We build special machines for packaging plants, about 30 of each type a year, and three box makers want the same thing: an automatic machine that embosses rigid boxes after they've been made up. Today they press lids by hand and the relief drifts off the print. The print itself sits up to 1 mm out on the board, so the machine has to find it on every box and put the relief within 0.3 mm of it. First job is a 250 × 200 × 25 mm lid in 2 mm board. Other boxes go up to 80 mm deep and 0.5 kg, and one person should change the job in half an hour.

We need 20 tonnes of pressing force and ten boxes a minute. Boxes go in at one end and come out at the other, at 650 to 850 mm height. Good ones should end up on the operator's side, and now and then one has to be set apart as a sample. The bay is 5.2 × 3 m with the doors shut, 2.1 m high, and the floor takes 2 tonnes. There's 380 V three-phase with 3 kW to spare, and air at 0.8 MPa. The hall is dry but full of board dust. Nobody may be able to reach a moving part while it runs, and I want emergency stops on both long sides.

Keep parts and labour under 60,000 euros a machine. We're a sheet-metal, welding and machining shop. Our mill takes plates up to 800 × 500 mm, and there's no money for moulds or press tools. The customers want their first machines this year, so buy in whatever would take us long to develop.

## Design

**What the brief comes down to**

Ten boxes a minute leaves 6 s each. The first job's relief covers about 13,400 mm², so 196 kN gives 15 N/mm² on the board. I take a 245 kN cylinder, which gives 18 N/mm². The box must be corrected in X, Y and angle before it is pressed.

**Getting a corrected box under the ram**

1. *Correct the box, not the die.* A camera looks down on the infeed belt, and a four-axis SCARA arm lays the lid on a former. The former is 243 × 193 inside a lid of 246 × 196, so the lid can shift 1.5 mm each way. A six-axis arm would add two joints' error for motions that nobody needs.

2. *A shuttle feeds the press.* The arm's quill comes down from above, exactly where the platen is, so it cannot load the press directly. The shuttle runs 625 mm between the arm and the press.

3. *Separate hands for loading and unloading.* A transfer head lifts the pressed box off and carries it 700 mm to the outfeed, which frees the arm to fetch the next one. The shared path takes about 5 s: shuttle 1.8, ram 1.6, unloading 1.1, laying on 0.5.

**Twenty tonnes from shop air**

4. *Air-over-oil cylinder.* A plain air cylinder at 0.8 MPa would need a 560 mm bore for 196 kN. A hydraulic pump would eat into the 3 kW. The bought booster has 125 mm of stroke, with full force over 10 mm, and a fall lock.

5. *Four columns, not a C-frame.* A C-frame must reach past half the 340 mm table, so over 245 kN × 0.17 m = 42 kN·m would open it to one side. Between columns the bed sees 122.5 kN × 145 mm = 18 kN·m. In 400 × 79 mm of S355 that is about 43 N/mm². The crown, with its 90 mm hole, is weaker: 122.5 kN × 137 mm = 17 kN·m gives 52 N/mm². Each column's M20 screw carries 61 kN / 245 mm² = 250 N/mm², and so does each of the cylinder's four. The screws' preload, and the fatigue of screws and crown, must be worked out before release.

6. *The table sinks onto anvils.* The guide blocks must not carry the press force. Four springs float the table (about 480 N against 310 N of table and tools). Under the ram it sinks 1 mm onto two 42CrMo4 anvils. The shuttle's air cylinder gives 290 N for about 40 kg, or 7 m/s². Stopping that from 0.8 m/s takes 13 J; the supplier must confirm the cylinder's shock absorbers for it.

7. *Bed and deck are separate plates.* In one piece they would be 1,001 mm long, too big for our mill. The deck carries no press force, so it is 19 mm thick.

8. *Tools go on dowels.* Former and relief die each have one round hole and one slot. The setter lays the die on the former, and the shuttle takes it in. Its screws are reached through the crown.

**The arm**

9. *Bought drives, our own castings and millings.* A complete bought arm is the quick alternative, but I expect it to take too much of the cost aim. Bought strain-wave reducers, motors and a ball-screw spline leave us mainly the structure to make. Reach is 325 + 275 = 600 mm; the pick lies at 549. The brief wants long developments bought in, though, so the first machines must get a complete four-axis arm of this reach; its price and fit are to be settled.

| Axis | Needed | Rated |
|---|---|---|
| Shoulder, 37° in 0.5 s, about 2.8 kg·m² | 29 N·m | 63 N·m |
| Elbow, 55° in 0.6 s, about 0.4 kg·m² | 4 N·m | 25 N·m |
| Quill, 2 kg at 6.5 m/s² plus weight | 33 N | 200 N |
| Roll | under 1 N·m | 3.7 N·m |

The inertias are estimates. The reducers' crossed-roller rings carry the overhung weight; their moment rating is to be confirmed with the supplier.

**Two lanes out**

10. *Transfer.* Former and belt lie at different heights, so the lift is electric, with a brake. A plain air cylinder stops only at its ends. Outriggers 150 mm long keep the beam out of the camera's view. They load the guide block with about 3.5 kg × 9.81 × 0.23 m = 8 N·m.

11. *Gantry.* It moves boxes from the second lane to the first, on the operator's side, or to a side table. Its levels differ little, so an air cylinder with set collars is enough. The heavier of the two heads, the transfer's, moves roughly 6 kg; at 5 m/s² that is 30 N of the 300 N available.

12. *One drive for both lanes.* The belts share rollers, which saves a motor and an inverter. The price is that stopping one lane stops both.

**Keeping hands out**

13. The press has sheets on four sides, and a shutter on the shuttle closes its mouth. The ram gets air only while a coded switch sees the shuttle in. Doors and flap have locking switches. Boxes leave the hood by a tunnel with a light curtain. Beside the infeed belt the front would stand open 215 mm high, and under the belt an arm would pass too, so fixed sheets close both down to the skirt. Two of them are screwed to cabin and conveyor alike, since on its braked casters alone the conveyor could be pushed away from them.

**Supply and cables**

14. Switchgear sits in a closed cabinet with a filter fan, away from the dust. Both belts' inverters are in there too: under the infeed belt, dust on live parts could start a fire. Moving heads are fed through energy chains, the arm through a conduit arch, and the quill's vacuum through its bore. One air regulator is kept for the press force alone.

**Making**

- Frame: 60 × 60 × 6 tube, sawn and welded; the wall holds M6 threads.
- Skins: 2 mm DC01, laser-cut and folded, powder-coated.
- Conveyor rails and the beams of gantry and transfer: sawn 6063 slot profile.
- Press plates and aluminium arm parts: milled. Columns, bronze bushes and the arm's shoulder flange: turned.
- Arm base: sand-cast A356 over one core, then milled. It needs a pattern and a core box, but no permanent mould.
- Arm cover, nut guard, pulley covers and case corners: printed PA12, no moulds.

**Assembly and service**

1. Weld and coat the frame, fit the feet.
2. Bring in the switchgear on its partition.
3. Shim press bed and deck into one plane; add shuttle, columns, press head and guards.
4. Build the arm from its base upward.
5. Hang the transfer, camera and lights; close the back, front and sides.
6. Add the operator stations and the infeed conveyor, close the front beside it, then add the outfeed conveyor, gantry and hood.
7. Wire, test the stop circuit, calibrate camera to arm.

Four side doors give access. They swing up to 0.7 m beyond the cabin.

**Check against the brief**

| Target | Verdict |
|---|---|
| 20 t | Met by rating: 245 kN |
| Ten a minute | To be tested; about 5 s worked out |
| Relief within 0.3 mm | To be tested. 5 megapixels over 300 × 250 mm give 0.12 mm a pixel; the arm's own error and the play of bushes, guides and dowels come on top |
| Print 1 mm out | Met for the shift alone: 1.5 mm. The 0.5 mm left must take in skewed print and the lid's size error, to be measured on samples |
| Boxes 80 mm deep | Met by the heights: 100 mm of former and counter-die. Tightest is the gantry, which lifts such a box 18 mm |
| 0.5 kg | Met: even the gantry's two 20 mm cups hold 38 N at 60 kPa, against 5 N of weight and 2.5 N at 5 m/s² |
| Change in half an hour | To be tested |
| 650–850 mm height | Met: belts at 772 and 740 |
| Operator's side, samples | Met; a sample drops about 10 mm onto the lower side table |
| 5.2 × 3 × 2.1 m | To be checked with the gantry's fence and curtains; without them about 4.62 × 2.6 × 1.91, with the PC swung aside |
| 2 t | To be weighed with fence, tunnel and housings; 1,700 kg estimated |
| 380 V, 3 kW | To be tested: nameplates add up to 3.3 kW, but not all run at full load together. The load over a cycle is to be added up first; above 3 kW, the drives must start in turn |
| Air at 0.8 MPa | Pressure suits; flow to be measured. Full-force strokes at ten a minute may take about 430 L/min |
| No reach to moving parts | **Missed.** The slot over the infeed belt is 148 mm high, and the gantry is open. The slot needs a tunnel with a light curtain like the hood's, as long as the stopping time asks; the hood's own length is still to be checked against it. The gantry needs a fence with a locking door, and such curtains where boxes pass. The conveyors' rollers are open from below and need sheets there; the belts' open ends can be touched too, and need covers unless the buyer allows it |
| Emergency stops on both sides | Met: two near, one far. The far one sits beside the gantry and must stay outside its fence |
| Mill of 800 × 500 mm | Met: the largest milled plate is 600 × 420 |
| Board dust | To be tested. The switchgear is enclosed, with both belts' inverters; guides, camera, arm controller and PC are not. Dust on live parts can start a fire, so the last two need dust-tight housings; their cooling is to be worked out |
| First machines this year | To be tested: the self-built arm is the longest development; the delivery time of a bought one is to be asked |
| 60,000 euros | Not costed, and a bought arm may raise it. Served by the booster cylinder, shared lane drive and tool-free sheet work |

**Still open**

- The model that follows doesn't yet have the infeed's tunnel with its curtain, the gantry's fence and curtains, the conveyors' missing sheets and covers, the dust-tight housings or the bought arm.
- Guards, housings and the press's open strength sums hold up the release; so does the arm, until it is chosen and the machine costed.

design.py (build123d, millimetres) builds the pieces and their assembly, and ends with product, the parts list, where each made piece names the folder of its shop programs. Its other words: bodies: what moves as one, the first standing still; joins: how the copies of a body hold; joints: a tree, each at 0 in the pose drawn; stops: copies that meet at the end of a range; loops: pins that close a linkage; couples: gears, screws, belts and cables; springs: their two ends; cables: drawn only; order: each copy with the way it comes from, and how far; show: about six seconds of the product at work; yearly: how many are made in a year; spec: the ratings, loads, sizes and flows of such a product; drives: what moves each axis; tools: tool points with their payload. Part 1 of 7:

FILE: design.py
"""Camera-registered embossing cell for rigid boxes: cabin, SCARA arm, press, transfer, two conveyors and a gantry."""

import functools
import math
from contextlib import contextmanager

from build123d import *


def spot(axis, point, height):
    """A point across an axis, at a height along it."""
    return {"x": (height, *point), "y": (point[0], height, point[1]), "z": (*point, height)}[axis]


def corners(a, b, centre=(0, 0)):
    return [(centre[0] + i * a / 2, centre[1] + j * b / 2) for i, j in ((-1, -1), (1, -1), (1, 1), (-1, 1))]


def polar(radius, angle, centre=(0, 0)):
    return centre[0] + radius * math.cos(math.radians(angle)), centre[1] + radius * math.sin(math.radians(angle))


def ring(diameter, count, start=0, centre=(0, 0)):
    return [polar(diameter / 2, start + k * 360 / count, centre) for k in range(count)]


# Directions and threads
X, Y, Z = Vector(1, 0, 0), Vector(0, 1, 0), Vector(0, 0, 1)
AXES = {"x": X, "y": Y, "z": Z}
CENTRE = [(0, 0)]
PITCH = {3: 0.5, 4: 0.7, 5: 0.8, 6: 1.0, 8: 1.25, 10: 1.5, 12: 1.75, 16: 2.0, 20: 2.5}
CLEAR = {3: 3.4, 4: 4.5, 5: 5.5, 6: 6.6, 8: 9, 10: 11, 12: 13.5, 16: 17.5, 20: 22}
CAP_HEAD = {3: (5.5, 2.5), 4: (7, 3), 5: (8.5, 4), 6: (10, 5), 8: (13, 6), 10: (16, 8), 12: (18, 10), 20: (30, 17)}  # head, key
BUTTON_HEAD = {4: (7.6, 2.2, 2.5), 5: (9.5, 2.75, 3), 6: (10.5, 3.3, 4), 8: (14, 4.4, 5)}  # head, height, key
HEX_HEAD, NUT = {6: (10, 4)}, {5: (8, 4.7), 8: (13, 6.8), 16: (24, 14.8)}  # across flats, height
LEAD_IN = 0.5
SHEET = 2  # steel of all skins
TUBE, TUBE_WALL, TUBE_CORNER = 60, 6, 9  # the wall holds threads to M6

# Slot profile: 40 grid, slot 8
GRID, SLOT, LIP, SLOT_ROOM, SLOT_DEPTH, CORE = 40, 8.2, 4.3, 20, 12.3, 6.8
END_THREAD = 24

BRACKET_HOLE, CLINCH_HOLE, BARB, WASHER = 55, 5.4, 10, 1.6
KEYS = {20: (6, 18, 3.5), 14: (5, 20, 3)}  # DIN 6885 A, by shaft: width, length, depth in the shaft

# Cabin: the blue face lies on x = 0, the white side on y = 0
LENGTH, WIDTH, HEIGHT, SKIRT = 1250, 1950, 1900, 115
FACE_DEPTH, HEADER, POST_WIDTH, LOW_WIDTH, LOW_TOP = 40, 158, 205, 550, 705
SEAM_X, SEAM_Z, GAP, DOOR_DEPTH = -740, 920, 6, 22
FRONT, REAR = -SHEET - TUBE / 2, SHEET + TUBE / 2 - LENGTH  # centres of the frame's tubes
NEAR, JAMB, INNER = 57, 148, LOW_WIDTH - SHEET - TUBE / 2
FLOOR_Z, MID_Z, TOP_Z = SKIRT + TUBE / 2, SEAM_Z - GAP - SHEET - TUBE / 2, HEIGHT - SHEET - TUBE / 2
DECK_Z, EAVES_Z = FLOOR_Z + TUBE / 2, TOP_Z - TUBE / 2
SIDE_IN, BRIDGE_X = NEAR + TUBE / 2, -400
OUTER_FEET, INNER_FEET, FOOT_PAD = (-87, -720), (-95, -1180), 10
DOOR_HEIGHT, PIVOT = 976.5, 11
DOOR_FRONT = -FACE_DEPTH - 5
FRONT_DOOR, REAR_DOOR = DOOR_FRONT - SEAM_X - GAP / 2, LENGTH + SEAM_X - GAP / 2
PIVOT_X = (DOOR_FRONT - PIVOT, PIVOT - LENGTH)
PIVOT_SCREWS = (45, 70)
WINDOW, WINDOW_X = (465, 742, 50), -406
WINDOW_LAP, TAPE = 20, (12, 1)  # the pane behind the door's skin, and the foam tape between them
HANDLE_X, HANDLE_Z, HANDLE_SPAN = -775, 1390, 120
CATCH_X, CATCH_Z, CATCH_SPAN, MAGNET, LOCK = (SEAM_X + 60, SEAM_X - 60), TOP_Z - 8, 80, 6, (60, 22)
PANEL_HEIGHT, PANEL_TONGUE, PANEL_SCREW = SEAM_Z - GAP - SKIRT + SHEET, 75, 130
ROOF_SCREWS = (-450, -850)
FLAP_WIDTH, FLAP_HEIGHT, FLAP_DEPTH = WIDTH - 2 * POST_WIDTH - 4, 818, 28
FLAP_STOP, FLAP_SWITCH = (50, 100, 5), (POST_WIDTH + 33, SEAM_Z + 60)  # y and z of the switch
HINGE_Z, HINGE_OUT, HINGE_Y = HEIGHT - HEADER - 2, 4.5, (WIDTH / 2 - 710, WIDTH / 2, WIDTH / 2 + 710)
HINGE_HOLES, HINGE_REACH, HINGE_LEAF = (-35, -12, 12, 35), 22, 2.5
HINGE_SCREWS = [y + d for y in HINGE_Y for d in HINGE_HOLES]
HINGE_RAIL_Z = HINGE_Z + 32
PANE, PANE_Z, OPENING = (1510, 660, 5), 1328, (1340, 570)
PANE_SCREWS = corners(PANE[0] - 70, PANE[1] - 60, (WIDTH / 2, PANE_Z))
FLAP_OPEN, STAY_TOP, STAY_FOOT, STAY_Y, STAY_TUBE = 100, (-16, HINGE_Z - 170), (-48, HINGE_Z - 600), 222, 290  # gas springs: x and z of their eyes
STATION_Y, STATION_Z, STATION_HOLES = POST_WIDTH / 2, 1120, (115, 100)
LOW_SCREWS, CABLE_HOLE, TRUNK_HOLE = (300, 620), 26, 70
# Sheets beside the infeed belt. Screws: how far out from the low housing's inner edge, and height; the first two go into the opening post, the others into nuts clinched in the low housing
INFEED_SCREWS, INFEED_TOP, INFEED_FOLD = [(32, 200), (32, 660), (160, 680), (320, 680)], SEAM_Z - GAP, 480
REAR_SCREWS = (170 + SKIRT, 820, 1020, 1750)
PASSAGE = (670, 1120, 780, 1350)  # rear opening for the transfer head and its box
INLET, ISOLATOR, FAN_AT, AIR_INLETS, OUTLET = (1805, 330), (1805, 690), (1805, 520), [(1670, 420), (1540, 420)], (1250, 260)  # y and z on the rear panel
BACK_EARTH, FRAME_EARTH = (1700, 620), (-140, 60)  # earth studs on the rear panel and the pedestal's sole
PARTITION_Y, PARTITION_TOP, PARTITION_SCREWS = WIDTH - POST_WIDTH, 1000, (250, 780)

# The job that the cell is tooled for: the lid of a rigid box, carried face up; former and dies change with the job
LID, STOCK, PRINT_PLAY = (250, 200, 25), 2, 1.5  # outside; its board; how far the camera may shift it on the former

# Machine bed inside the cabin
PRESS_X, PRESS_Y, BED_Z, BED = -810, 330, 650, (570, 400, 79)
RUNNER_SPAN, RUNNER_Y, LEG_Y, BED_SCREWS = 300, (120, 1140), (180, INNER, 1080), (260, 420)
RUNNER_X = (PRESS_X - RUNNER_SPAN / 2, PRESS_X + RUNNER_SPAN / 2)
SHIM = 1
RUNNER_Z = BED_Z - BED[2] - SHIM - TUBE / 2
DECK, DECK_SCREWS = (420, 600, BED[2] - TUBE), (260, 740)
SHOULDER, ARM_Z = (-765, 1330), 877
PEDESTAL, PEDESTAL_Y, PEDESTAL_PLATE = 150, 1365, 20
TRANSFER_Y, TRANSFER_Z, TOOL_REACH, OUTRIGGER = 955, 1045, 81, 150  # the outriggers keep the beam out of the camera's view and the quill's way
BEAM_Y = TRANSFER_Y - TOOL_REACH - OUTRIGGER
HANGER_Y = BEAM_Y - GRID - TUBE / 2
LAMP_SPAN, LAMP_HOLES, CAMERA_HOLES = 240, 36, 50

# Conveyors. head: x of the driven roller; way: from the tail to the head; side: y of the outer face of the rail under the guard
ROLLER, ROLLER_BORE, BELT, BELT_PLAY, ROLLER_OUT, RAIL_DROP, BED_END = 76, 68, 2, 5, 170, 2, 55
CROWN, PLUG = 0.8, (69, 42)  # the rollers' fall in diameter toward each belt's edges; the journals' seats
NEAR_BELT = dict(name="near", head=1095, way=1, side=600, z=732, rail=1295, gap=560, lanes=1, slope=32.5)
FAR_BELT = dict(name="far", head=-3430, way=-1, side=130, z=700, rail=1780, gap=440, lanes=2, slope=43)
CROSS_IN, PLATE, PLATE_RADIUS, CLAMP_X, CLAMP = 260, 8, 46, -182, (24, 72)
HEAD_SLOTS, TAIL_SLOTS, END_LUG = (-8, 0), (-15, 10), 10  # the bearings' travel, inward and outward; the lug on the rail's end
JOURNAL, BEARING_SPAN, BEARING_TURN, BEARING_FLANGE, BEARING_LOCK, BEARING_EAR = 20, 71, 135, 9, 20.5, 9.5
DRIVE_SPAN, DRIVE_TEETH, DRIVE_PITCH, DRIVE_OUT, DRIVE_WIDTH = 272, 22, 8, 35, 22  # the toothed belt under the guard
GUARD_RADIUS, GUARD_OUT, PILLAR, PILLAR_AT = 48, (27, 60), 14, 45
GEAR_MOTOR_HOLES, FOOT_HOLES, JACK = corners(73.5, 73.5), (-38, 10), (-58, polar(BEARING_SPAN / 2, BEARING_TURN)[1])
NEAR_POSTS, CASTER_TOP, CASTER_PLATE, CASTER_HOLES = (765, -350), 111, 6, corners(62, 46)
BASE_PANEL, PANEL_HOLES = (140, 470), (163, 446)
UNDER_WAYS = [(723, 486), (1040, 485)]  # y and z at which the motor's cable and the earth wire pass the guard under the belt
INVERTER = (90, 100, 52)
MOTOR_EARTH, PANEL_EARTH = (-30, 66), (1040, 440)  # earth studs
FAR_LEGS, FAR_Y, FAR_LOW = (-3100, -1590), (95, 1515), 145
FAR_SKIRT, SKIRT_DEPTH = (-3140, -1430, 165, 730), 108
GANTRY_X, GANTRY_Y, GANTRY_Z, SOLE = -2920, (70, 1540), 1000, 8
SIDE_TABLE, RISER = (1180, 1470), (-2990, 1425)  # where the gantry sets samples aside, and where its cables rise

#: x of the foot, tip of the rod, and the way that the lens looks. The near one looks across the belt and past its middle;
# the far one looks down on the place in the first lane where the gantry sets down
NEAR_SENSOR, FAR_SENSOR = (-295, (105, 75, 32), (-6, 8, -1)), (-3000, (20, 200, 108), (0, 4, -9))
LANE_SENSORS = (545, 940)  # along the gantry's beam: one sees each box cross between the lanes; the other stops the second lane under the cups

# Guard over the transfer's end, on the rails of the second lane: lengths back from the cabin, heights over the rails
HOOD_X, HOOD_Y, HOOD_Z = -LENGTH - 3, (648, 1132), FAR_BELT["z"] - RAIL_DROP + GRID
HOOD, TUNNEL, HOOD_FOOT, HOOD_SCREWS = (537, 627), (757, 124), (240, 38, 18), (280, 720)  # the foot: where it starts, its width, its holes
CURTAIN_AT, CURTAIN, CURTAIN_SCREWS = (TUNNEL[0] - 20, 64), 110, 80
HOOD_STOP, SKIRT_STOP = (440, 420), (-2700, 620)  # emergency stops on the hood and on the far skirt

# Linear axes of gantry and transfer: X along the beam, the head on its -Y side. Places are measured along the beam.
# reach: from the beam to the lift cylinder; foot: of that cylinder; out: its rods as drawn; unload: the travel to where the head sets the box down
GANTRY = dict(name="gantry", length=GANTRY_Y[1] - GANTRY_Y[0], motor=157, idler=1297, rail=(280, 1250), head=865, reach=TOOL_REACH, foot=-105, stroke=100, out=76, plate=(-110, 147), unload=-540)
TRANSFER = dict(name="transfer", length=1700, motor=1620, idler=70, rail=(120, 1540), head=160, reach=TOOL_REACH + OUTRIGGER, foot=-46, stroke=200, out=147, plate=(-56, 199), unload=1300)
TRANSFER_X, END_SHIELD = -50, (504, 84)
GUIDE_15 = dict(width=15, height=15, block=(80, 34, 28), holes=(26, 26), screw=4, thread=5, grip=9.5)
GUIDE_25 = dict(width=23, height=22, block=(84, 48, 40), holes=(35, 35), screw=6, thread=8, grip=13)
AXIS_TEETH, PULLEY_OUT, PULLEY_Z, AXIS_BELT = 24, 31, -34, (2.9, 25)
SHELF, SHELF_SCREWS, GEARBOX = 8, (42, 59), 58
CLAMP_HUB, HUB_SCREW, HUB_GRIP = (32, 38, 50), (-11.5, 44), 3  # the gearbox's slit hub: diameter, from, to; x and z of its screw, and y of the head's seat
COVER_SCREWS, COVER_REACH = [(-sum(SHELF_SCREWS) / 2, d * 18) for d in (-1, 1)], 26
HEAD_BACK, HEAD_PLATE, VALVE_SHELF, RAIL_PITCH = 53, (116, 10), 4, 60
CLAMP_SCREWS, TOP_SCREWS = (-39, -2), (-40, 40)
TOOL_HOLES, GRIPPER, CUPS, GANTRY_CUPS = ring(30, 4, 45), (76, 240, 6), corners(44, 150), (52, 128)
VALVE_AT, BUFFER, DUCT, POST_DUCT = (-10, -30), 20, (0, 760), (756, 912)
GUIDE_ROD, GUIDE_RODS, LIFT_COLLAR, LIMIT_OUT = 12, [(-27, 0), (27, 0)], (24, 10), 8  # the limit switches lie so far beyond the rail's ends
SERVO_HOLES = ring(70, 4, 45)  # servo flange 60: pilot 50, holes on a circle of 70

# Press, about the middle of the bed's top face
COLUMNS, COLUMN, SPIGOT, DAYLIGHT = corners(470, 300), 50, (40, 14), 400
PLATEN_Z, PLATEN, BUSH, STROKE = 308, 49, (62, 72, 8), 125  # the stroke ends with the dies 1 apart
DIE, RELIEF, BEVEL, DIE_HOLES, DIE_DOWELS = (300, 250, 8), 1, 0.7, corners(270, 200), [(-135, 0), (135, 0)]
RAM, RAM_HOLES, RAM_PILOT, CLAMP_HOLES = 63, corners(196, 196), 90, corners(120, 350)
TABLE, SHUTTLE = (400, 340, 19), TRANSFER_Y - PRESS_Y
FORMER, COUNTER_DIE = (*[side - 2 * (STOCK + PRINT_PLAY) for side in LID[:2]], 80), 20  # together high enough for a box 90 deep
FORMER_HOLES, FORMER_DOWELS, DOWEL = corners(140, 88), [(-72, 23), (72, 23)], (8, 24)  # the dowels lie off the middle, so that former and counter-die go on one way round
DOWEL_FIT, DOWEL_DEPTH, GUIDE_FIT, PIN_SLOT = DOWEL[0] + 0.02, 16, 10.02, 2  # of two locating holes, the second is a slot this much longer than wide
SUCKERS, VACUUM_RISER, VACUUM_Z = [(-72, 0), (72, 0), (0, -47), (0, 47)], (0, 80), 6
RAIL_X, RAIL_Y, BLOCK_Y = 176, (-200, 800), 100
ANVIL, ANVIL_X, ANVIL_SCREWS = (118, 300), 90, 220
RODLESS_Y, SLIDER_HOLES = (-80, SHUTTLE + 80), [(0, -25), (0, 25)]
CARRIAGE_Z, CARRIAGE, FLOAT, SINK = GUIDE_25["block"][2], 10, 6, 1  # the table floats over its carriage, and sinks onto the anvils
TABLE_Z = CARRIAGE_Z + CARRIAGE + FLOAT
FORMER_Z = TABLE_Z + TABLE[2]
TABLE_GUIDES, TABLE_SPRING = corners(2 * RAIL_X, 310), dict(outer=18, wire=2, coils=3, fitted=15, free=24)  # four lift 480 N; table and tools weigh 310
GUARD_LAP, GUARD_Z = 45, (-25, DAYLIGHT + 25)
GUARD_HOLES, FACE_HOLES = ([(d * half, z) for d in (-1, 1) for z in GUARD_Z] for half in (120, 240))
MOUTH, SHUTTER, SHUTTER_Y, SHUTTER_SCREWS = (412, 190), (424, 200), BED[1] / 2 + SHEET + 3, [(-120, 186), (120, 186)]  # width and top of each
SHUTTLE_SWITCH_Z, SHUTTLE_SWITCH_SPAN, RODLESS_AXIS = TABLE_Z + TABLE[2] / 2, 40, 15

# SCARA arm. Heights from the underside of its base; on the forearm, from the forearm's underside
LINK, FOREARM, QUILL_STROKE, LEAD = 325, 275, 200, 20
BASE_TURN, SHOULDER_POSE, ELBOW_POSE, QUILL_POSE = -90, 10, -10, 45
BASE_TOP, BASE_WALL, BASE_ROOF, BASE_FOOT, BASE_REAR, BASE_RADIUS = 155, 7, 19, 12, -135, 60
BASE_HOLES, BASE_DOWEL, CONDUIT_X = corners(150, 146, (-30, 0)), (15, -73), -105
MOTOR_WAY, SHOULDER_FLANGE, SOCKETS, HOSE_INLET = 82, 12, [(-22, 45), (22, 45)], 90
HATCH, HATCH_FACE = (-62, 80), 57.5  # x and z of the hand hole at the shoulder motor's plugs
SHOULDER_RANGE, ELBOW_RANGE, JOINT_BUFFER = 132, 150, (16, 14)
SHOULDER_STOP, ELBOW_STOP = 72, 140  # radii of the buffers that end each joint half a degree past its range
BASE_STOPS = [polar(SHOULDER_STOP, d * (SHOULDER_RANGE + 13.5)) for d in (-1, 1)]
# Reducers, motors, belts and nuts of a 600 mm arm with 200 mm stroke
SHOULDER_GEAR = dict(flange=107, body=85, output=62, height=46, spigot=67, bolts=96, holes=42, ratio=80)
ELBOW_GEAR = dict(flange=93, body=72, output=52, height=38, spigot=56, bolts=82, holes=36, ratio=50)
LINK_Z, LINK_SIZE, LINK_WEB, FOREARM_Z, CAP_SCREWS = 176, (122, 67), 10, 248, [(0, -38), (0, 38)]
TRAY = dict(rear=57, belly=(120, 67), nose=(316, 42), floor=12, wall=5, height=68)
DECK_POSTS, POST_RADIUS, DECK_TOP, MOTOR_PLATE = [(x, d * y) for x, y in ((96, 50), (228, 43)) for d in (-1, 1)], 14, 78, 6
ROLL_MOTOR_X, COUNTERSHAFT_X, LIFT_MOTOR_X = 60.5, 117.4, 176  # the centres that belts of 243, 447 and 330 ask for
TENSIONER, TENSION_ROLLER, TENSION_SLIDE, TENSION_SCREWS = (65, 12.5), 16, 10, [(-8, 25), (8, 25)]  # from the countershaft, on the back of the last roll belt
DECK_SLEEVES, SLEEVE = DECK_POSTS[::3], (8, 10)
SMALL_SERVO_HOLES, PLATE_SLOTS = ring(46, 2, 45), {"roll": 28, "lift": 37}
ROLL_TEETH, LIFT_TEETH, LOW_BELT, HIGH_BELT, ARM_BELT = (16, 64, 20, 64), (40, 48), 24, 53, 10
WIDE_BELT = 16  # the pulleys of the last roll stage, for a belt of 15: it carries 360 N at the roll's peak
COUNTERSHAFT_FLAT = (4.5, (LOW_BELT - 8, HIGH_BELT))  # from the axis; its ends, under the hubs of both pulleys
QUILL, NUT_RING, NUT_BOLTS, NUT_HOLES = 20, (68, 52, 40), ring(60, 4, 45), ring(31, 4, 45)
NUT_BALLS, NUT_TAILS = (42, 5, 2), (-28, -32)  # pitch circle, ball, height; the free ends of spline nut and screw nut
QUILL_Z, COLLAR, HUB, HUB_PORT = (-262, 220), (38, 12), (42, -14, 20), -8
COVER_TOP, COVER_WALL, COVER_SCREW_Z, BOSS_TOP, COVER_CONDUIT, COVER_HOSE = 220, 3, 62, 193, (20, 0), (72, 0)
GUARD_SCREWS, GUARD_DROP = [(222, -14), (222, 14)], 40

# Operator panel: X across, Y from its middle to its back, Z from its underside
CASE_WALL, KEY_SHEET = 4, 3
CASE, CASE_FRAME, CASE_TURN, PANEL_ARM, ARM_TURN, ARM_TUBE, ARM_FLANGE = (330, 130, 348), 36, 55, 293, -42.5, 50, 10
ARM_PLAY = 1  # of the tube in the elbow's socket, whose roof lies on it
CASE_Z, FRONT_Y, ELBOW_LOCK = STATION_Z + 58, -61, polar(28, ARM_TURN + 180 - CASE_TURN)
SCREEN, SCREEN_HOLES, SCREEN_Z, BUTTON_Z, BUTTON_PITCH = (200, 156), corners(188, 120), 198, 74, 77
GRIP, GRIP_Y, GRIP_HOLES = (52, 268, 20), -47, 224
ELBOW_HOLES, VENT_Y, VENT_SCREWS, BACK_HOLES = ring(70, 4, 45), 12, 140, corners(CASE[0] - CASE_FRAME - 6, 220)

# PC station: X across, Y behind the stand's face
SWIVEL, SWIVEL_LOCAL, PC_TURN = (30, 1905), (40, 100), 55
STAND, TRAY_Z, KEY_TRAY, KEY_TRAY_AT = (150, 464, 4), 971, (470, 176), (35, -210)
TRAY_SLOPE = 10
MONITOR, MONITOR_Z, VESA = (372, 318), 1363, corners(100, 100)  # VESA 100
STAND_HOLES, TRAY_HOLES = corners(50, 40, (20, STATION_Z)), corners(100, 20, (0, -59))

# Switchgear on the partition, by the way back from its front edge and the height over the floor rails
PARTITION = (LENGTH - 2 * SHEET - 2 * TUBE, PARTITION_TOP - DECK_Z)
SERVO_DRIVE, SUPPLY, VALVES, CONTROLLER, COMPUTER = (50, 170, 140), (100, 130, 60), (170, 70, 60), (360, 240, 140), (240, 180, 70)
DRIVES_AT, SUPPLY_AT, VALVES_AT, NEAR_INVERTER_AT, FAR_INVERTER_AT = [(120, 500), (200, 500)], (340, 500), (1000, 200), (790, 220), (900, 220)
CONTROLLER_AT, COMPUTER_AT, CABLE_WAYS = (300, 200), (800, 540), [(60, 370), (540, 370), (1040, 370)]
DIN_ROWS, DIN_LENGTH, EARTH_AT = [(780, 500), (370, 200)], 560, (1060, 580)
TIE_MOUNTS = [(45, 548), (45, 708)]
CABINET_END, CABINET_LID, LID_WAY, FAN = TUBE - 1, (WIDTH - NEAR - TUBE / 2 - PARTITION_Y - 1, 120), (690, 55), (92, 92, 40)
RAIL_CASES = {"PLC": (150, 90, 80), "Safety relay": (45, 100, 115), "Contactor": (45, 78, 90), "Circuit breaker": (54, 85, 72), "Terminal strip": (84, 56, 48),
              "Controller breaker": (36, 85, 72), "Branch breaker": (36, 85, 72), "Inverter breaker": (54, 85, 72), "Fuse block": (50, 70, 56)}
RAIL_UNITS = [("PLC", 0, -175), ("Safety relay", 0, -72), ("Contactor", 0, -20), ("Contactor", 0, 35), ("Circuit breaker", 0, 105), ("Terminal strip", 0, 200),  # row, place
              ("Terminal strip", 1, 210), ("Controller breaker", 1, 140), ("Branch breaker", 1, 100), ("Branch breaker", 1, 60), ("Branch breaker", 1, 20),
              ("Inverter breaker", 1, -40), ("Inverter breaker", 1, -100), ("Fuse block", 1, -180)]
BOARD, BOARD_AT, BOARD_HOLES, STANDOFF = (130, 80, 2.4), (480, 625), corners(120, 70), 10
BOARD_SUPPLY, BOARD_CHANNELS = -49, range(-36, 49, 12)


# ---- Features --------------------------------------------------------------------------------------------


def block(x0, x1, y0, y1, z0, z1, mode=Mode.ADD):
    with Locations(((x0 + x1) / 2, (y0 + y1) / 2, (z0 + z1) / 2)):
        Box(abs(x1 - x0), abs(y1 - y0), abs(z1 - z0), mode=mode)


def notch(*sides):
    block(*sides, mode=Mode.SUBTRACT)


def rod(diameter, start, end, at=CENTRE, axis="z", mode=Mode.ADD):
    with Locations(*[Plane(spot(axis, p, (start + end) / 2), z_dir=AXES[axis]) for p in at]):
        Cylinder(diameter / 2, abs(end - start), mode=mode)


def bore(diameter, start, end, at=CENTRE, axis="z"):
    rod(diameter, start, end, at, axis, Mode.SUBTRACT)


def seat(diameter, mouth, floor, at=CENTRE):
    """A bore along Z with a lead-in at its mouth."""
    bore(diameter, mouth, floor, at)
    with Locations(*[Plane((*p, mouth), z_dir=(0, 0, floor - mouth)) for p in at]):
        Cone(diameter / 2 + LEAD_IN, diameter / 2, LEAD_IN, align=(Align.CENTER, Align.CENTER, Align.MIN), mode=Mode.SUBTRACT)


def tapped(size, face, depth, at=CENTRE, axis="z"):
    """A blind thread from a face; the tap drill goes three pitches further."""
    bore(size, face, face + depth, at, axis)
    bore(round(size - PITCH[size] + 0.01, 1), face, face + depth + math.copysign(3 * PITCH[size], depth), at, axis)


def raise_up(sketch, start, end, axis="z", mode=Mode.ADD):
    """Extrudes a sketch along an axis."""
    plane = {"x": Plane.YZ.offset(start), "y": Plane.XZ.offset(-start), "z": Plane.XY.offset(start)}[axis]
    extrude(plane * sketch, abs(end - start), dir=AXES[axis] * math.copysign(1, end - start), mode=mode)


def slab(width, height, radius, start, end, at=CENTRE, axis="z", mode=Mode.ADD):
    """Rounded rectangles, extruded; with the radius at half the narrow side, slots."""
    with BuildSketch(mode=Mode.PRIVATE) as outline:
        with Locations(*at):
            if 2 * radius >= min(width, height):
                SlotOverall(max(width, height), min(width, height), rotation=90 * (height > width))
            else:
                RectangleRounded(width, height, radius)
    raise_up(outline.sketch, start, end, axis, mode)


def window(width, height, radius, start, end, at=CENTRE, axis="z"):
    slab(width, height, radius, start, end, at, axis, Mode.SUBTRACT)


def prism(points, start, end, axis="z", radius=0, mode=Mode.ADD):
    with BuildSketch(mode=Mode.PRIVATE) as outline:
        Polygon(*points, align=None)
        if radius:
            fillet(outline.vertices(), radius)
    raise_up(outline.sketch, start, end, axis, mode)


def hexagon(across_flats, start, end, mode=Mode.ADD):
    prism(ring(across_flats / math.cos(math.pi / 6), 6), start, end, mode=mode)


def turned(*points, mode=Mode.ADD):
    """Revolves (diameter, z) points about Z."""
    with BuildSketch(Plane.XZ, mode=Mode.PRIVATE) as half:
        Polygon(*[(d / 2, z) for d, z in points], align=None)
    revolve(half.sketch, Axis.Z, mode=mode)


def flange(start, end, depth, thickness=SHEET, angle=90):
    """Folds a flange up from the edge start-end of a sheet that lies left of it on z = 0; inside radius one thickness."""
    along = Vector(*end) - Vector(*start)
    with BuildSketch(Plane(start, x_dir=along.cross(Z), z_dir=-along), mode=Mode.PRIVATE) as section:
        centre = (0, 2 * thickness)
        with Locations(centre):
            Circle(2 * thickness)
            Circle(thickness, mode=Mode.SUBTRACT)
        Polygon(centre, *[polar(4 * thickness, a - 90, centre) for a in (0, angle / 2, angle)], align=None, mode=Mode.INTERSECT)
        with Locations(Location(centre, angle - 90)), Locations((thickness, 0)):
            Rectangle(thickness, depth - 2 * thickness, align=Align.MIN)
    extrude(section.sketch, along.length, dir=along.normalized())


def pan(width, height, left=0, right=0, bottom=0, top=0, thickness=SHEET):
    """A sheet from (0, 0) to (width, height), its outside on z = 0, with flanges of these depths and relieved corners."""
    bend = 2 * thickness
    x0, x1, y0, y1 = bend * bool(left), width - bend * bool(right), bend * bool(bottom), height - bend * bool(top)
    a0, a1, b0, b1 = x0 + bool(left), x1 - bool(right), y0 + bool(bottom), y1 - bool(top)
    block(x0, x1, y0, y1, 0, thickness)
    for depth, start, end in ((bottom, (a0, y0), (a1, y0)), (right, (x1, b0), (x1, b1)), (top, (a1, y1), (a0, y1)), (left, (x0, b1), (x0, b0))):
        if depth:
            flange(start, end, depth, thickness)


def square_tube(start, end, axis, size=TUBE, wall=TUBE_WALL, corner=TUBE_CORNER):
    slab(size, size, corner, start, end, axis=axis)
    window(size - 2 * wall, size - 2 * wall, corner - wall, start, end, axis=axis)


def tube_bolts(size, at, axis="z"):
    """The screw bears on the wall toward +axis; its head and the key pass the other."""
    bore(CLEAR[size], 0, TUBE / 2, at, axis)
    bore(CAP_HEAD[size][0] + 3, -TUBE / 2, 0, at, axis)


@functools.cache
def slot_section(across, up):
    """The slot profile, so many cells of the grid across and up."""
    cells = [((i - (across - 1) / 2) * GRID, (j - (up - 1) / 2) * GRID) for i in range(across) for j in range(up)]
    face = GRID / 2
    half = [(face, SLOT / 2), (face - LIP, SLOT / 2), (face - LIP, SLOT_ROOM / 2), (face - LIP - 2.2, SLOT_ROOM / 2), (face - SLOT_DEPTH, SLOT / 2)]
    with BuildSketch(mode=Mode.PRIVATE) as section:
        RectangleRounded(across * GRID, up * GRID, 3)
        for cell in cells:
            for angle in range(0, 360, 90):
                if all(math.dist(polar(GRID, angle, cell), other) > 1 for other in cells):
                    with Locations(Location(cell, angle)):
                        Polygon(*half, *[(x, -y) for x, y in half[::-1]], align=None, mode=Mode.SUBTRACT)
        with Locations(*cells):
            Circle(CORE / 2, mode=Mode.SUBTRACT)
        with Locations(*corners(across * GRID - 10, up * GRID - 10)):
            Circle(2.6, mode=Mode.SUBTRACT)
        if len(cells) == 2:
            wall = face - LIP
            with Locations(Rotation(0, 0, 90 * (across == 2))):
                Polygon((wall, -7.5), (wall, 7.5), (11, 7.5), (4, 14), (-4, 14), (-11, 7.5), (-wall, 7.5), (-wall, -7.5), (-11, -7.5), (-4, -14), (4, -14), (11, -7.5), align=None, mode=Mode.SUBTRACT)
    return section.sketch


def pitch_diameter(teeth, pitch):
    return round(teeth * pitch / math.pi, 1)


def toothed_pulley(teeth, pitch, width, hole):
    """The rim from z = 0 to width, between two flanges."""
    diameter = pitch_diameter(teeth, pitch)
    rod(diameter, 0, width)
    bore(0.55 * pitch, 0, width, ring(diameter - 0.2 * pitch, teeth, 180 / teeth))
    rod(diameter + 4.5, -1, 0)
    rod(diameter + 4.5, width, width + 1)
    bore(hole, -1, width + 1)


def key_shape(shaft, z, mode):
    """A parallel key, or its seat, on the +X side of a shaft along Z."""
    width, length, depth = KEYS[shaft]
    slab(width, length, width / 2, shaft / 2 - depth, key_top(shaft), [(0, z)], "x", mode)


def key_top(shaft):
    width, _, depth = KEYS[shaft]
    return shaft / 2 - depth + width


def keyed_bore(shaft, width):
    """The keyway through a pulley, and the hole of the set screw that bears on the key."""
    key = KEYS[shaft][0]
    notch(0, key_top(shaft) + 0.3, -key / 2 - 0.01, key / 2 + 0.01, -1, width + 1)
    bore(key, 0, 1.5 * shaft, [(0, width / 2)], "x")


def belt_loop(first, second, distance, thickness, width):
    """A belt round a wheel at the origin and one on +X, of these diameters."""
    # A timing belt lies on the pitch circles, without its teeth
    lean = 90 - math.degrees(math.asin((first - second) / 2 / distance))
    for grow, mode in ((thickness, Mode.ADD), (0, Mode.SUBTRACT)):
        a, b, far = first / 2 + grow, second / 2 + grow, (distance, 0)
        with BuildSketch(mode=Mode.PRIVATE) as loop:
            with BuildLine():
                ThreePointArc(polar(a, lean), (-a, 0), polar(a, -lean))
                Line(polar(a, -lean), polar(b, -lean, far))
                ThreePointArc(polar(b, -lean, far), polar(b, 0, far), polar(b, lean, far))
                Line(polar(b, lean, far), polar(a, lean))
            make_face()
        raise_up(loop.sketch, 0, width, mode=mode)


# ---- Fasteners -------------------------------------------------------------------------------------------


def make_cap_screw(size, length):
    head, key = CAP_HEAD[size]
    with BuildPart() as screw:
        turned((0, -length), (size - 1, -length), (size, 0.5 - length), (size, 0), (head, 0), (head, 0.9 * size), (head - 0.2 * size, size), (0, size))
        hexagon(key, 0.45 * size, size, Mode.SUBTRACT)
    return screw.part


def make_button_screw(size, length):
    head, height, key = BUTTON_HEAD[size]
    with BuildPart() as screw:
        turned((0, -length), (size - 1, -length), (size, 0.5 - length), (size, 0), (head, 0), (head, 0.15 * height), (0.85 * head, 0.5 * height), (0.45 * head, height), (0, height))
        hexagon(key, 0.4 * height, height, Mode.SUBTRACT)
    return screw.part


def make_countersunk_screw(size, length):
    with BuildPart() as screw:
        turned((0, -length), (size - 1, -length), (size, 0.5 - length), (size, -0.62 * size), (2.24 * size, 0), (0, 0))
        hexagon(0.6 * size, -0.4 * size, 0, Mode.SUBTRACT)
    return screw.part


def make_hexagon_screw(size, length):
    across_flats, height = HEX_HEAD[size]
    with BuildPart() as screw:
        turned((0, -length), (size - 1, -length), (size, 0.5 - length), (size, 0), (0, 0))
        hexagon(across_flats, 0, height)
    return screw.part


def make_set_screw(size, length):
    with BuildPart() as screw:
        turned((0, -length), (size - 1, -length), (size, 0.5 - length), (size, 0), (0, 0))
        hexagon(size / 2, -0.4 * length, 0, Mode.SUBTRACT)
    return screw.part


def make_nut(size):
    across_flats, height = NUT[size]
    with BuildPart() as nut:
        hexagon(across_flats, 0, height)
        bore(size, 0, height)
    return nut.part


def make_lock_nut(size):
    """ISO 7040: a nylon ring in its collar grips the screw."""
    across_flats, height = NUT[size]
    with BuildPart() as nut:
        hexagon(across_flats, 0, height)
        rod(across_flats - 1, height, height + 0.3 * size)
        bore(size, 0, height + 0.3 * size)
    return nut.part


def make_hammer_nut(size):
    """Its origin lies in the profile's face; the slot runs along X."""
    with BuildPart() as nut:
        turned((size, -1.3), (7.8, -1.3), (7.8, -LIP), (17, -LIP), (17, -LIP - 2), (15, -LIP - 4), (size, -LIP - 4))
        block(-3.9, 3.9, -10, 10, -10, 0, Mode.INTERSECT)
    return nut.part


def make_washer():
    with BuildPart() as washer:
        turned((6.4, 0), (12, 0), (12, WASHER), (6.4, WASHER))
    return washer.part


def make_parallel_key(shaft):
    with BuildPart() as key:
        key_shape(shaft, 0, Mode.ADD)
    return key.part


def make_clinch_nut():
    with BuildPart() as nut:
        turned((4, -0.9), (CLINCH_HOLE, -0.9), (CLINCH_HOLE, 0), (7.9, 0), (7.9, 2), (4, 2))
    return nut.part


def make_hose_barb():
    with BuildPart() as barb:
        turned((2.5, -4), (5, -4), (5, 0), (4, 0), (4, 6), (4.8, 6), (3.6, BARB), (2.5, BARB))
        hexagon(7, 0, 3)
        bore(2.5, 0, 3)
    return barb.part


def make_levelling_foot():
    with BuildPart() as foot:
        turned((0, 0), (80, 0), (80, 7), (66, 16), (30, 27), (16, 30), (16, 149), (14, 150), (0, 150))
        hexagon(19, 32, 44)
    return foot.part


def make_corner_bracket():
    """Its legs run along +X and -Z from the corner."""
    with BuildPart() as bracket:
        prism([(0, 0), (78, 0), (78, -8), (8, -78), (0, -78)], -19, 19, "y")
        notch(6, 80, -15, 15, -80, -6)
        bore(CLEAR[6], -6, 0, [(BRACKET_HOLE, 0)])
        bore(CLEAR[6], 0, 6, [(0, -BRACKET_HOLE)], "x")
    return bracket.part


# ---- Cabin frame -----------------------------------------------------------------------------------------


def make_floor_rail():
    with BuildPart() as rail:
        square_tube(SHEET - LENGTH, -SHEET, "x")
        bore(CLEAR[16], -TUBE / 2, -TUBE / 2 + TUBE_WALL, [(x, 0) for x in OUTER_FEET])
        bore(5, -TUBE / 2, -TUBE / 2 + TUBE_WALL, [(x, 0) for x in panel_screws(FRONT_DOOR, SEAM_X + GAP / 2) + panel_screws(REAR_DOOR, -LENGTH)])
    return rail.part


def make_inner_floor_rail():
    with BuildPart() as rail:
        square_tube(REAR + TUBE / 2, -2 * SHEET, "x")
        bore(CLEAR[16], -TUBE / 2, -TUBE / 2 + TUBE_WALL, [(INNER_FEET[0], 0), (INNER_FEET[1] + TUBE / 2, 0)])
    return rail.part


def make_waist_rail():
    with BuildPart() as rail:
        square_tube(REAR + TUBE / 2, FRONT - TUBE / 2, "x")
        bore(5, TUBE / 2 - TUBE_WALL, TUBE / 2, [(x, 0) for x in panel_screws(FRONT_DOOR, SEAM_X + GAP / 2) + panel_screws(REAR_DOOR, -LENGTH)])
    return rail.part


def panel_screws(width, start=0):
    return [start + PANEL_SCREW, start + width - PANEL_SCREW]


def make_top_rail():
    with BuildPart() as rail:
        square_tube(SHEET - LENGTH, -2 * SHEET, "x")
        bore(5, TUBE / 2 - TUBE_WALL, TUBE / 2, [(x, 0) for x in ROOF_SCREWS] + [(x, d * (PIVOT_SCREWS[1] - NEAR)) for x in PIVOT_X for d in (-1, 1)])
        bore(4, -TUBE / 2, TUBE / 2, [(x + d * CATCH_SPAN / 2, CATCH_Z - TOP_Z) for x in CATCH_X for d in (-1, 1)], "y")
    return rail.part


def station_holes(y):
    """The holes for a station's flange that fall on the upright at y."""
    return [(v - y, z) for v, z in corners(*STATION_HOLES, (STATION_Y, STATION_Z)) if abs(v - y) < TUBE / 2]


def make_front_post():
    """Drilled through, so that one post serves both corners."""
    with BuildPart() as post:
        square_tube(DECK_Z, EAVES_Z, "z")
        bore(6, -TUBE / 2, TUBE / 2, station_holes(NEAR) + [(0, z) for z in PARTITION_SCREWS], "x")
    return post.part


def make_rear_post():
    with BuildPart() as post:
        square_tube(DECK_Z, EAVES_Z, "z")
        bore(5, -TUBE / 2, TUBE_WALL - TUBE / 2, [(0, z) for z in REAR_SCREWS], "x")
        bore(6, TUBE / 2 - TUBE_WALL, TUBE / 2, [(0, z) for z in PARTITION_SCREWS], "x")
    return post.part


def make_jamb():
    with BuildPart() as jamb:
        square_tube(DECK_Z, HINGE_RAIL_Z - TUBE / 2, "z")
        bore(6, -TUBE / 2, TUBE / 2, station_holes(JAMB), "x")
    return jamb.part


def make_door_post():
    with BuildPart() as post:
        square_tube(MID_Z + TUBE / 2, EAVES_Z, "z")
    return post.part


def make_opening_post():
    with BuildPart() as post:
        square_tube(DECK_Z, LOW_TOP - 2 * SHEET, "z")
        bore(5, -TUBE / 2, TUBE / 2, [(8, z) for z in LOW_SCREWS], "y")
        bore(5, TUBE / 2 - TUBE_WALL, TUBE / 2, [(0, z) for _, z in INFEED_SCREWS[:2]], "x")
    return post.part


def make_cross_rail():
    with BuildPart() as rail:
        square_tube(SIDE_IN, WIDTH - SIDE_IN, "y")
    return rail.part


def make_hinge_rail():
    with BuildPart() as rail:
        square_tube(SIDE_IN, WIDTH - SIDE_IN, "y")
        bore(5, TUBE / 2 - TUBE_WALL, TUBE / 2, [(y, HINGE_Z + HINGE_REACH - HINGE_RAIL_Z) for y in HINGE_SCREWS], "x")
    return rail.part


def make_camera_bridge():
    with BuildPart() as bridge:
        square_tube(SIDE_IN, WIDTH - SIDE_IN, "y")
        lamps = [(0, TRANSFER_Y + side * LAMP_SPAN / 2 + d * LAMP_HOLES) for side in (-1, 1) for d in (-1, 1)]
        bore(5, -TUBE / 2, TUBE_WALL - TUBE / 2, lamps + [(0, TRANSFER_Y + d * CAMERA_HOLES / 2) for d in (-1, 1)])
    return bridge.part


def make_hanger():
    with BuildPart() as hanger:
        square_tube(TRANSFER_Z - GRID, EAVES_Z, "z")
        tube_bolts(6, [(0, TRANSFER_Z + d * GRID / 2) for d in (-1, 1)], "y")
    return hanger.part


def make_short_floor_bar():
    with BuildPart() as bar:
        square_tube(0, INNER - NEAR - TUBE, "y")
    return bar.part


def make_long_floor_bar():
    with BuildPart() as bar:
        square_tube(INNER + TUBE / 2, WIDTH - INNER - TUBE / 2, "y")
    return bar.part


def make_stand_leg():
    with BuildPart() as leg:
        square_tube(DECK_Z, RUNNER_Z - TUBE / 2, "z")
    return leg.part


def make_stand_runner():
    with BuildPart() as runner:
        square_tube(*RUNNER_Y, "y")
        tube_bolts(10, [(0, y) for y in BED_SCREWS])
    return runner.part


def make_deck_riser():
    with BuildPart() as riser:
        square_tube(BED[1] / 2 + 20, BED[1] / 2 + DECK[1] - 20, "y")
        bore(6, TUBE / 2 - TUBE_WALL, TUBE / 2, [(0, y) for y in DECK_SCREWS])
    return riser.part


def make_foot_pad():
    with BuildPart() as pad:
        slab(44, 44, 4, -FOOT_PAD, 0)
        bore(16, -FOOT_PAD, 0)
    return pad.part


def make_pedestal_sole():
    with BuildPart() as sole:
        slab(RUNNER_SPAN + 40, 180, 8, 0, FOOT_PAD)
        bore(60, 0, FOOT_PAD, [(SHOULDER[0] - PRESS_X, 0)])
        bore(4, 0, FOOT_PAD, [FRAME_EARTH])
    return sole.part


def make_pedestal_column():
    with BuildPart() as column:
        square_tube(DECK_Z + FOOT_PAD, ARM_Z - PEDESTAL_PLATE, "z", PEDESTAL, 6, 12)
    return column.part


def make_pedestal_plate():
    """Drawn in the frame of the arm's base."""
    with BuildPart() as plate:
        slab(230, 200, 10, -PEDESTAL_PLATE, 0, [(SHOULDER[1] - PEDESTAL_Y, 0)])
        bore(8, -PEDESTAL_PLATE, 0, BASE_HOLES)
        bore(6, -PEDESTAL_PLATE, 0, [BASE_DOWEL])
    return plate.part


def make_pivot_lug():
    with BuildPart() as lug:
        root = NEAR - TUBE / 2 - PIVOT
        prism([(-9, 2 - PIVOT), (9, 2 - PIVOT), (26, root - 4), (26, root), (-9, root)], 0, GAP - 1)
        fillet(lug.edges().filter_by(Axis.Z).group_by(Axis.Y)[0], 6)
        bore(6, 0, GAP - 1)
    return lug.part


def make_flap_stop():
    width, height, thickness = FLAP_STOP
    with BuildPart() as stop:
        block(0, width, -height / 2, height / 2, 0, thickness)
        fillet(stop.edges().filter_by(Axis.Z).group_by(Axis.X)[-1], 8)
        bore(4, 0, thickness, [(FLAP_SWITCH[0] - POST_WIDTH, d * CATCH_SPAN / 2) for d in (-1, 1)])
    return stop.part


def make_pivot_pin():
    with BuildPart() as pin:
        turned((0, 1 - GAP), (5.4, 1 - GAP), (6.04, 1.3 - GAP), (6.04, 0), (14, 0), (14, 1), (8, 1), (8, 9), (6, 10), (0, 10))
    return pin.part


# ---- Cabin skins -----------------------------------------------------------------------------------------


def make_header():
    with BuildPart() as header:
        pan(WIDTH, HEADER, left=FACE_DEPTH, right=FACE_DEPTH, top=FACE_DEPTH)
        bore(CLEAR[5], 0, SHEET, [(y, HINGE_Z + HINGE_REACH + HEADER - HEIGHT) for y in HINGE_SCREWS])
    return header.part


def make_post_skin():
    with BuildPart() as skin:
        pan(POST_WIDTH, HEIGHT - HEADER - LOW_TOP - 3, left=FACE_DEPTH, right=FACE_DEPTH)
        centre = (STATION_Y, STATION_Z - LOW_TOP - 1)
        bore(CLEAR[6], 0, SHEET, corners(*STATION_HOLES, centre))
        bore(CABLE_HOLE, 0, SHEET, [centre])  # cable way
    return skin.part


def low_housing():
    pan(LOW_WIDTH, LOW_TOP - SKIRT, left=FACE_DEPTH, right=FACE_DEPTH)
    notch(0, LOW_WIDTH - POST_WIDTH + 10, LOW_TOP - SKIRT - 2 * SHEET, LOW_TOP - SKIRT, 0, FACE_DEPTH)
    flange((LOW_WIDTH - POST_WIDTH + 5, LOW_TOP - SKIRT - 2 * SHEET), (2 * SHEET + 1, LOW_TOP - SKIRT - 2 * SHEET), FACE_DEPTH)
    bore(CLEAR[5], 0, SHEET, [(z - SKIRT, -FRONT - 8) for z in LOW_SCREWS], "x")
    bore(CLEAR[5], 0, SHEET, [(y, z - SKIRT) for y, z in INFEED_SCREWS[:2]])
    bore(CLINCH_HOLE, 0, SHEET, [(y, z - SKIRT) for y, z in INFEED_SCREWS[2:]])


def make_near_low_housing():
    with BuildPart() as housing:
        low_housing()
    return housing.part


def make_far_low_housing():
    with BuildPart() as housing:
        low_housing()
        mirror(about=Plane.YZ, mode=Mode.REPLACE)
    return housing.part


def infeed_guard(gap):
    """Closes the front from the infeed's rail, whose face is on x = 0, to past the low housing's edge at gap. Its fold is slotted, since the floor sets the rail's height."""
    bend, top, middle = 2 * SHEET, INFEED_TOP, NEAR_BELT["z"] - RAIL_DROP
    block(bend, gap + 60, SKIRT, top - bend, 0, SHEET)
    block(bend, gap + 360, LOW_TOP - 45, top - bend, 0, SHEET)
    flange((bend, top - bend - 1), (bend, INFEED_FOLD), 30)
    flange((gap + 360, top - bend), (bend + 1, top - bend), 20)
    bore(CLEAR[5], 0, SHEET, [(gap + y, z) for y, z in INFEED_SCREWS[:2]])
    bore(CLEAR[4], 0, SHEET, [(gap + y, z) for y, z in INFEED_SCREWS[2:]])
    window(16, CLEAR[6], CLEAR[6] / 2, 0, bend, [(middle + d * GRID / 2, 18) for d in (-1, 1)], "x")


def make_near_infeed_guard():
    with BuildPart() as guard:
        infeed_guard(NEAR_BELT["side"] - LOW_WIDTH)
        mirror(about=Plane.YZ, mode=Mode.REPLACE)
    return guard.part


def make_far_infeed_guard():
    with BuildPart() as guard:
        infeed_guard(WIDTH - LOW_WIDTH - NEAR_BELT["side"] - across(NEAR_BELT))
    return guard.part


def make_flap():
    edge = (WIDTH - FLAP_WIDTH) / 2
    with BuildPart() as flap:
        pan(FLAP_WIDTH, FLAP_HEIGHT, *[FLAP_DEPTH] * 4)
        window(*OPENING, 4, 0, SHEET, [(FLAP_WIDTH / 2, PANE_Z - SEAM_Z)])
        bore(CLEAR[5], 0, SHEET, [(y - edge, z - SEAM_Z) for y, z in PANE_SCREWS])
        bore(CLEAR[5], 0, SHEET, [(y - edge, HINGE_Z - HINGE_REACH - SEAM_Z) for y in HINGE_SCREWS])
    return flap.part


def make_hinge_backing():
    with BuildPart() as backing:
        slab(90, 20, 3, 0, 5)
        bore(5, 0, 5, [(x, 0) for x in HINGE_HOLES])
    return backing.part


def make_flap_pane():
    with BuildPart() as pane:
        slab(PANE[0], PANE[1], 4, 0, PANE[2])
        bore(7, 0, PANE[2], [(y - WIDTH / 2, z - PANE_Z) for y, z in PANE_SCREWS])
    return pane.part


def hinge_leaf():
    """Lies along +Y from the pin, which runs along X."""
    slab(90, 28, 4, -HINGE_OUT, HINGE_LEAF - HINGE_OUT, [(0, 19)])
    bore(CLEAR[5], -HINGE_OUT, 0, [(x, HINGE_REACH) for x in HINGE_HOLES])


def make_hinge_fixed_leaf():
    with BuildPart() as leaf:
        hinge_leaf()
        for side in (-1, 1):
            rod(8.6, side * 20.2, side * 45, axis="x")
            block(side * 20.2, side * 41, 0, 6, -HINGE_OUT + 0.3, HINGE_LEAF - HINGE_OUT)
        rod(4, -45, 45, axis="x")
    return leaf.part


def make_hinge_moving_leaf():
    with BuildPart() as leaf:
        hinge_leaf()
        rod(8.6, -20, 20, axis="x")
        block(-20, 20, 0, 6, -HINGE_OUT + 0.3, HINGE_LEAF - HINGE_OUT)
        bore(4.1, -20, 20, axis="x")
    return leaf.part


def stay_stroke():
    arm = Vector(STAY_TOP[0] - HINGE_OUT, STAY_TOP[1] - HINGE_Z).rotate(Axis.Z, FLAP_OPEN)
    return round(math.dist((HINGE_OUT + arm.X, HINGE_Z + arm.Y), STAY_FOOT) - math.dist(STAY_TOP, STAY_FOOT), 1)


def stay_eye(z):
    rod(18, 0.1, 10, [(0, z)], "y")
    bore(8.1, 0, 10, [(0, z)], "y")


def make_gas_spring_tube():
    with BuildPart() as tube:
        stay_eye(0)
        rod(8, 6, 14, [(0, 5)])
        rod(18, 14, STAY_TUBE, [(0, 5)])
        bore(14.06, 20, STAY_TUBE - 10, [(0, 5)])
        bore(8.06, STAY_TUBE - 10, STAY_TUBE, [(0, 5)])
    return tube.part


def make_gas_spring_rod():
    length, piston = math.dist(STAY_TOP, STAY_FOOT), STAY_TUBE - 10 - stay_stroke()
    with BuildPart() as plunger:
        stay_eye(length)
        rod(8, piston, length - 6, [(0, 5)])
        rod(14, piston - 10, piston, [(0, 5)])
    return plunger.part


def stay_pin(length):
    """Its shoulder is on z = 0."""
    turned((0, -length), (20, -length), (20, 3 - length), (14, 3 - length), (14, 0), (8, 0), (8, 9.7), (7, 10.2), (0, 10.2))
    tapped(5, 10.2, -12)


def make_stay_post():
    with BuildPart() as post:
        stay_pin(STAY_Y - JAMB - TUBE / 2)
    return post.part


def make_stay_stud():
    with BuildPart() as stud:
        stay_pin(STAY_Y - (WIDTH - FLAP_WIDTH) / 2 - SHEET)
    return stud.part


def door(width, pivot):
    """On the hinge side its top and bottom flanges run out to the corner, and carry the pivots."""
    pan(width, DOOR_HEIGHT, *[DOOR_DEPTH] * 4)
    for y in (0, DOOR_HEIGHT - SHEET):
        block(pivot - PIVOT, pivot + PIVOT, y, y + SHEET, 2 * SHEET, DOOR_DEPTH)
    bore(8.4, 0, DOOR_HEIGHT, [(pivot, PIVOT)], "y")


def make_window_door():
    with BuildPart() as leaf:
        door(FRONT_DOOR, PIVOT)
        window(*WINDOW, 0, SHEET, [(DOOR_FRONT - WINDOW_X, DOOR_HEIGHT / 2)])
    return leaf.part

def make_handle_door():
    with BuildPart() as leaf:
        door(REAR_DOOR, REAR_DOOR - PIVOT)
        bore(CLEAR[6], 0, SHEET, [(SEAM_X - GAP / 2 - HANDLE_X, HANDLE_Z - SEAM_Z + d * HANDLE_SPAN / 2) for d in (-1, 1)])
    return leaf.part


def make_door_window():
    with BuildPart() as pane:
        slab(WINDOW[0] + 2 * WINDOW_LAP, WINDOW[1] + 2 * WINDOW_LAP, WINDOW[2], 0, 4)
    return pane.part


def make_glazing_tape():
    """Laid round the opening; it gives as the pane grows with the heat."""
    width, thickness = TAPE
    with BuildPart() as tape:
        for out, mode in (((WINDOW_LAP + width) / 2, Mode.ADD), ((WINDOW_LAP - width) / 2, Mode.SUBTRACT)):
            slab(WINDOW[0] + 2 * out, WINDOW[1] + 2 * out, WINDOW[2] + out, 0, thickness, mode=mode)
    return tape.part


def make_door_handle():
    half = HANDLE_SPAN / 2
    with BuildPart() as handle:
        prism([(-half - 9, 0), (9 - half, 0), (9 - half, 24), (18 - half, 33), (half - 18, 33), (half - 9, 24), (half - 9, 0), (half + 9, 0), (half + 9, 30), (half - 9, 47), (9 - half, 47), (-half - 9, 30)], -10, 10, "x", 3)
        bore(6, 0, 12, [(0, -half), (0, half)])
    return handle.part


def make_top_pivot():
    with BuildPart() as pivot:
        slab(18, 80, 6, 0, 3, [(0, 31)])
        turned((0, 0), (14, 0), (14, -3), (8, -3), (8, -11), (6, -12), (0, -12))
        bore(CLEAR[5], 0, 3, [(0, NEAR - PIVOT + d * (PIVOT_SCREWS[1] - NEAR)) for d in (-1, 1)])
    return pivot.part


def make_door_switch():
    with BuildPart() as switch:
        slab(CATCH_SPAN + 14, LOCK[1], 3, 0, 5)
        slab(*LOCK, 3, 0, NEAR - TUBE / 2 - SHEET - MAGNET)
        bore(CLEAR[4], 0, 5, [(d * CATCH_SPAN / 2, 0) for d in (-1, 1)])
    return switch.part


def make_door_magnet():
    with BuildPart() as magnet:
        slab(*LOCK, 3, 0, MAGNET)
    return magnet.part


def lower_panel(width):
    """Its tongues are screwed on top of the waist rail and under the floor rail."""
    pan(width, PANEL_HEIGHT, DOOR_DEPTH, DOOR_DEPTH, PANEL_TONGUE, PANEL_TONGUE)
    for x in (0, width - 70):
        notch(x, x + 70, 0, PANEL_HEIGHT, DOOR_DEPTH, PANEL_TONGUE)
    bore(CLEAR[5], 0, PANEL_HEIGHT, [(x, NEAR) for x in panel_screws(width)], "y")


def make_front_lower_panel():
    with BuildPart() as panel:
        lower_panel(FRONT_DOOR)
    return panel.part


def make_rear_lower_panel():
    with BuildPart() as panel:
        lower_panel(REAR_DOOR)
    return panel.part


def make_roof():
    with BuildPart() as roof:
        block(-LENGTH, -FACE_DEPTH - 1, DOOR_DEPTH + 4, WIDTH - DOOR_DEPTH - 4, 0, SHEET)
        pivots = [(x, d * (PIVOT_SCREWS[1] - NEAR)) for x in PIVOT_X for d in (-1, 1)]
        bore(CLEAR[5], 0, SHEET, [(x, y + d) for y in (NEAR, WIDTH - NEAR) for x, d in pivots + [(x, 0) for x in ROOF_SCREWS]])
    return roof.part


def rear_panel(z0, z1):
    block(DOOR_DEPTH + 6, WIDTH - DOOR_DEPTH - 6, z0, z1, 0, SHEET)
    window(PASSAGE[1] - PASSAGE[0], PASSAGE[3] - PASSAGE[2], 20, 0, SHEET, [(sum(PASSAGE[:2]) / 2, sum(PASSAGE[2:]) / 2)])
    bore(CLEAR[5], 0, SHEET, [(y, z) for y in (NEAR, WIDTH - NEAR) for z in REAR_SCREWS if z0 < z < z1])


def make_upper_back_panel():
    with BuildPart() as panel:
        rear_panel(SEAM_Z, HEIGHT - SHEET - 1)
    return panel.part


def make_lower_back_panel():
    with BuildPart() as panel:
        rear_panel(SKIRT, SEAM_Z - 2)
        bore(25.4, 0, SHEET, [INLET])
        bore(22.4, 0, SHEET, [ISOLATOR])
        bore(CLEAR[5], 0, SHEET, [(y + d * 30, z) for y, z in AIR_INLETS for d in (-1, 1)])
        bore(TRUNK_HOLE, 0, SHEET, [OUTLET])  # leads to the far conveyor
        bore(16, 0, SHEET, AIR_INLETS)
        bore(CLINCH_HOLE, 0, SHEET, [BACK_EARTH, *ears(FAN, FAN_AT)])
        window(80, 6, 3, 0, SHEET, [(FAN_AT[0], FAN_AT[1] + 10 * k) for k in range(-3, 4)])  # behind the cabinet's fan
    return panel.part


# ---- Conveyors -------------------------------------------------------------------------------------------


def span(belt):
    return belt["rail"] + 2 * ROLLER_OUT


def across(belt):
    return belt["lanes"] * (belt["gap"] + 2 * GRID)


def cross_bars(belt):
    return [d * (belt["rail"] / 2 - CROSS_IN) for d in (-1, 1)]


def conveyor_rail(belt):
    raise_up(slot_section(1, 2), -belt["rail"] / 2, belt["rail"] / 2, "x")
    holes = [(x, 0) for x in cross_bars(belt)]
    bore(14, -GRID / 2, LIP - GRID / 2 + 1, holes, "y")
    bore(CLEAR[8], 0, GRID / 2, holes, "y")
    for end in (-1, 1):
        bore(8, end * belt["rail"] / 2, end * (belt["rail"] / 2 - END_THREAD), [(0, -GRID / 2), (0, GRID / 2)], "x")


def make_near_rail():
    with BuildPart() as rail:
        conveyor_rail(NEAR_BELT)
    return rail.part


def make_far_rail():
    with BuildPart() as rail:
        conveyor_rail(FAR_BELT)
    return rail.part


def cross_bar(belt):
    length = belt["gap"] - 2 * SHEET
    raise_up(slot_section(1, 1), 0, length, "y")
    bore(8, 0, END_THREAD, axis="y")
    bore(8, length - END_THREAD, length, axis="y")


def make_near_cross_bar():
    with BuildPart() as bar:
        cross_bar(NEAR_BELT)
    return bar.part


def make_far_cross_bar():
    with BuildPart() as bar:
        cross_bar(FAR_BELT)
    return bar.part


def belt_bed(belt):
    length = span(belt) - 2 * BED_END
    pan(length, belt["gap"], bottom=60, top=60)
    bore(CLEAR[8], 0, belt["gap"], [(length / 2 + x, ROLLER / 2 + RAIL_DROP - 0.2) for x in cross_bars(belt)], "y")


def make_near_belt_bed():
    with BuildPart() as bed:
        belt_bed(NEAR_BELT)
    return bed.part


def make_far_belt_bed():
    with BuildPart() as bed:
        belt_bed(FAR_BELT)
    return bed.part


def make_near_belt():
    with BuildPart() as belt:
        belt_loop(ROLLER, ROLLER, span(NEAR_BELT), BELT, NEAR_BELT["gap"] - 2 * BELT_PLAY)
    return belt.part


def make_far_belt():
    with BuildPart() as belt:
        belt_loop(ROLLER, ROLLER, span(FAR_BELT), BELT, FAR_BELT["gap"] - 2 * BELT_PLAY)
    return belt.part


def crowns(belt):
    """Diameter and place along a roller: full over the middle half of each belt, and falling toward its edges."""
    gap = belt["gap"]
    return [(ROLLER - fall, lane * (gap + 2 * GRID) + share * gap) for lane in range(belt["lanes"]) for fall, share in ((CROWN, 0), (0, 0.25), (0, 0.75), (CROWN, 1))]


def roller_tube(belt):
    length, (plug, depth) = across(belt) - 2 * GRID, PLUG
    turned(*crowns(belt), (ROLLER_BORE, length), (ROLLER_BORE, 0))
    seat(plug, 0, depth)
    seat(plug, length, length - depth)


def make_near_roller_tube():
    with BuildPart() as tube:
        roller_tube(NEAR_BELT)
    return tube.part


def make_far_roller_tube():
    with BuildPart() as tube:
        roller_tube(FAR_BELT)
    return tube.part


def journal(end):
    """z = 0 is the end of the roller's tube; the plug stops on the floor of its seat, and the shoulder meets the bearing's inner ring."""
    plug, floor, shoulder = PLUG[0] - 0.04, -PLUG[1], GRID + PLATE + 1
    turned((0, floor), (plug - 0.4, floor), (plug, floor + 1), (plug, -2), (25, -2), (25, shoulder), (JOURNAL, shoulder), (JOURNAL, GRID + end - 1), (JOURNAL - 2, GRID + end), (0, GRID + end))
    bore(CLEAR[6], floor, -2, [(-25, 0)])  # vent for welding
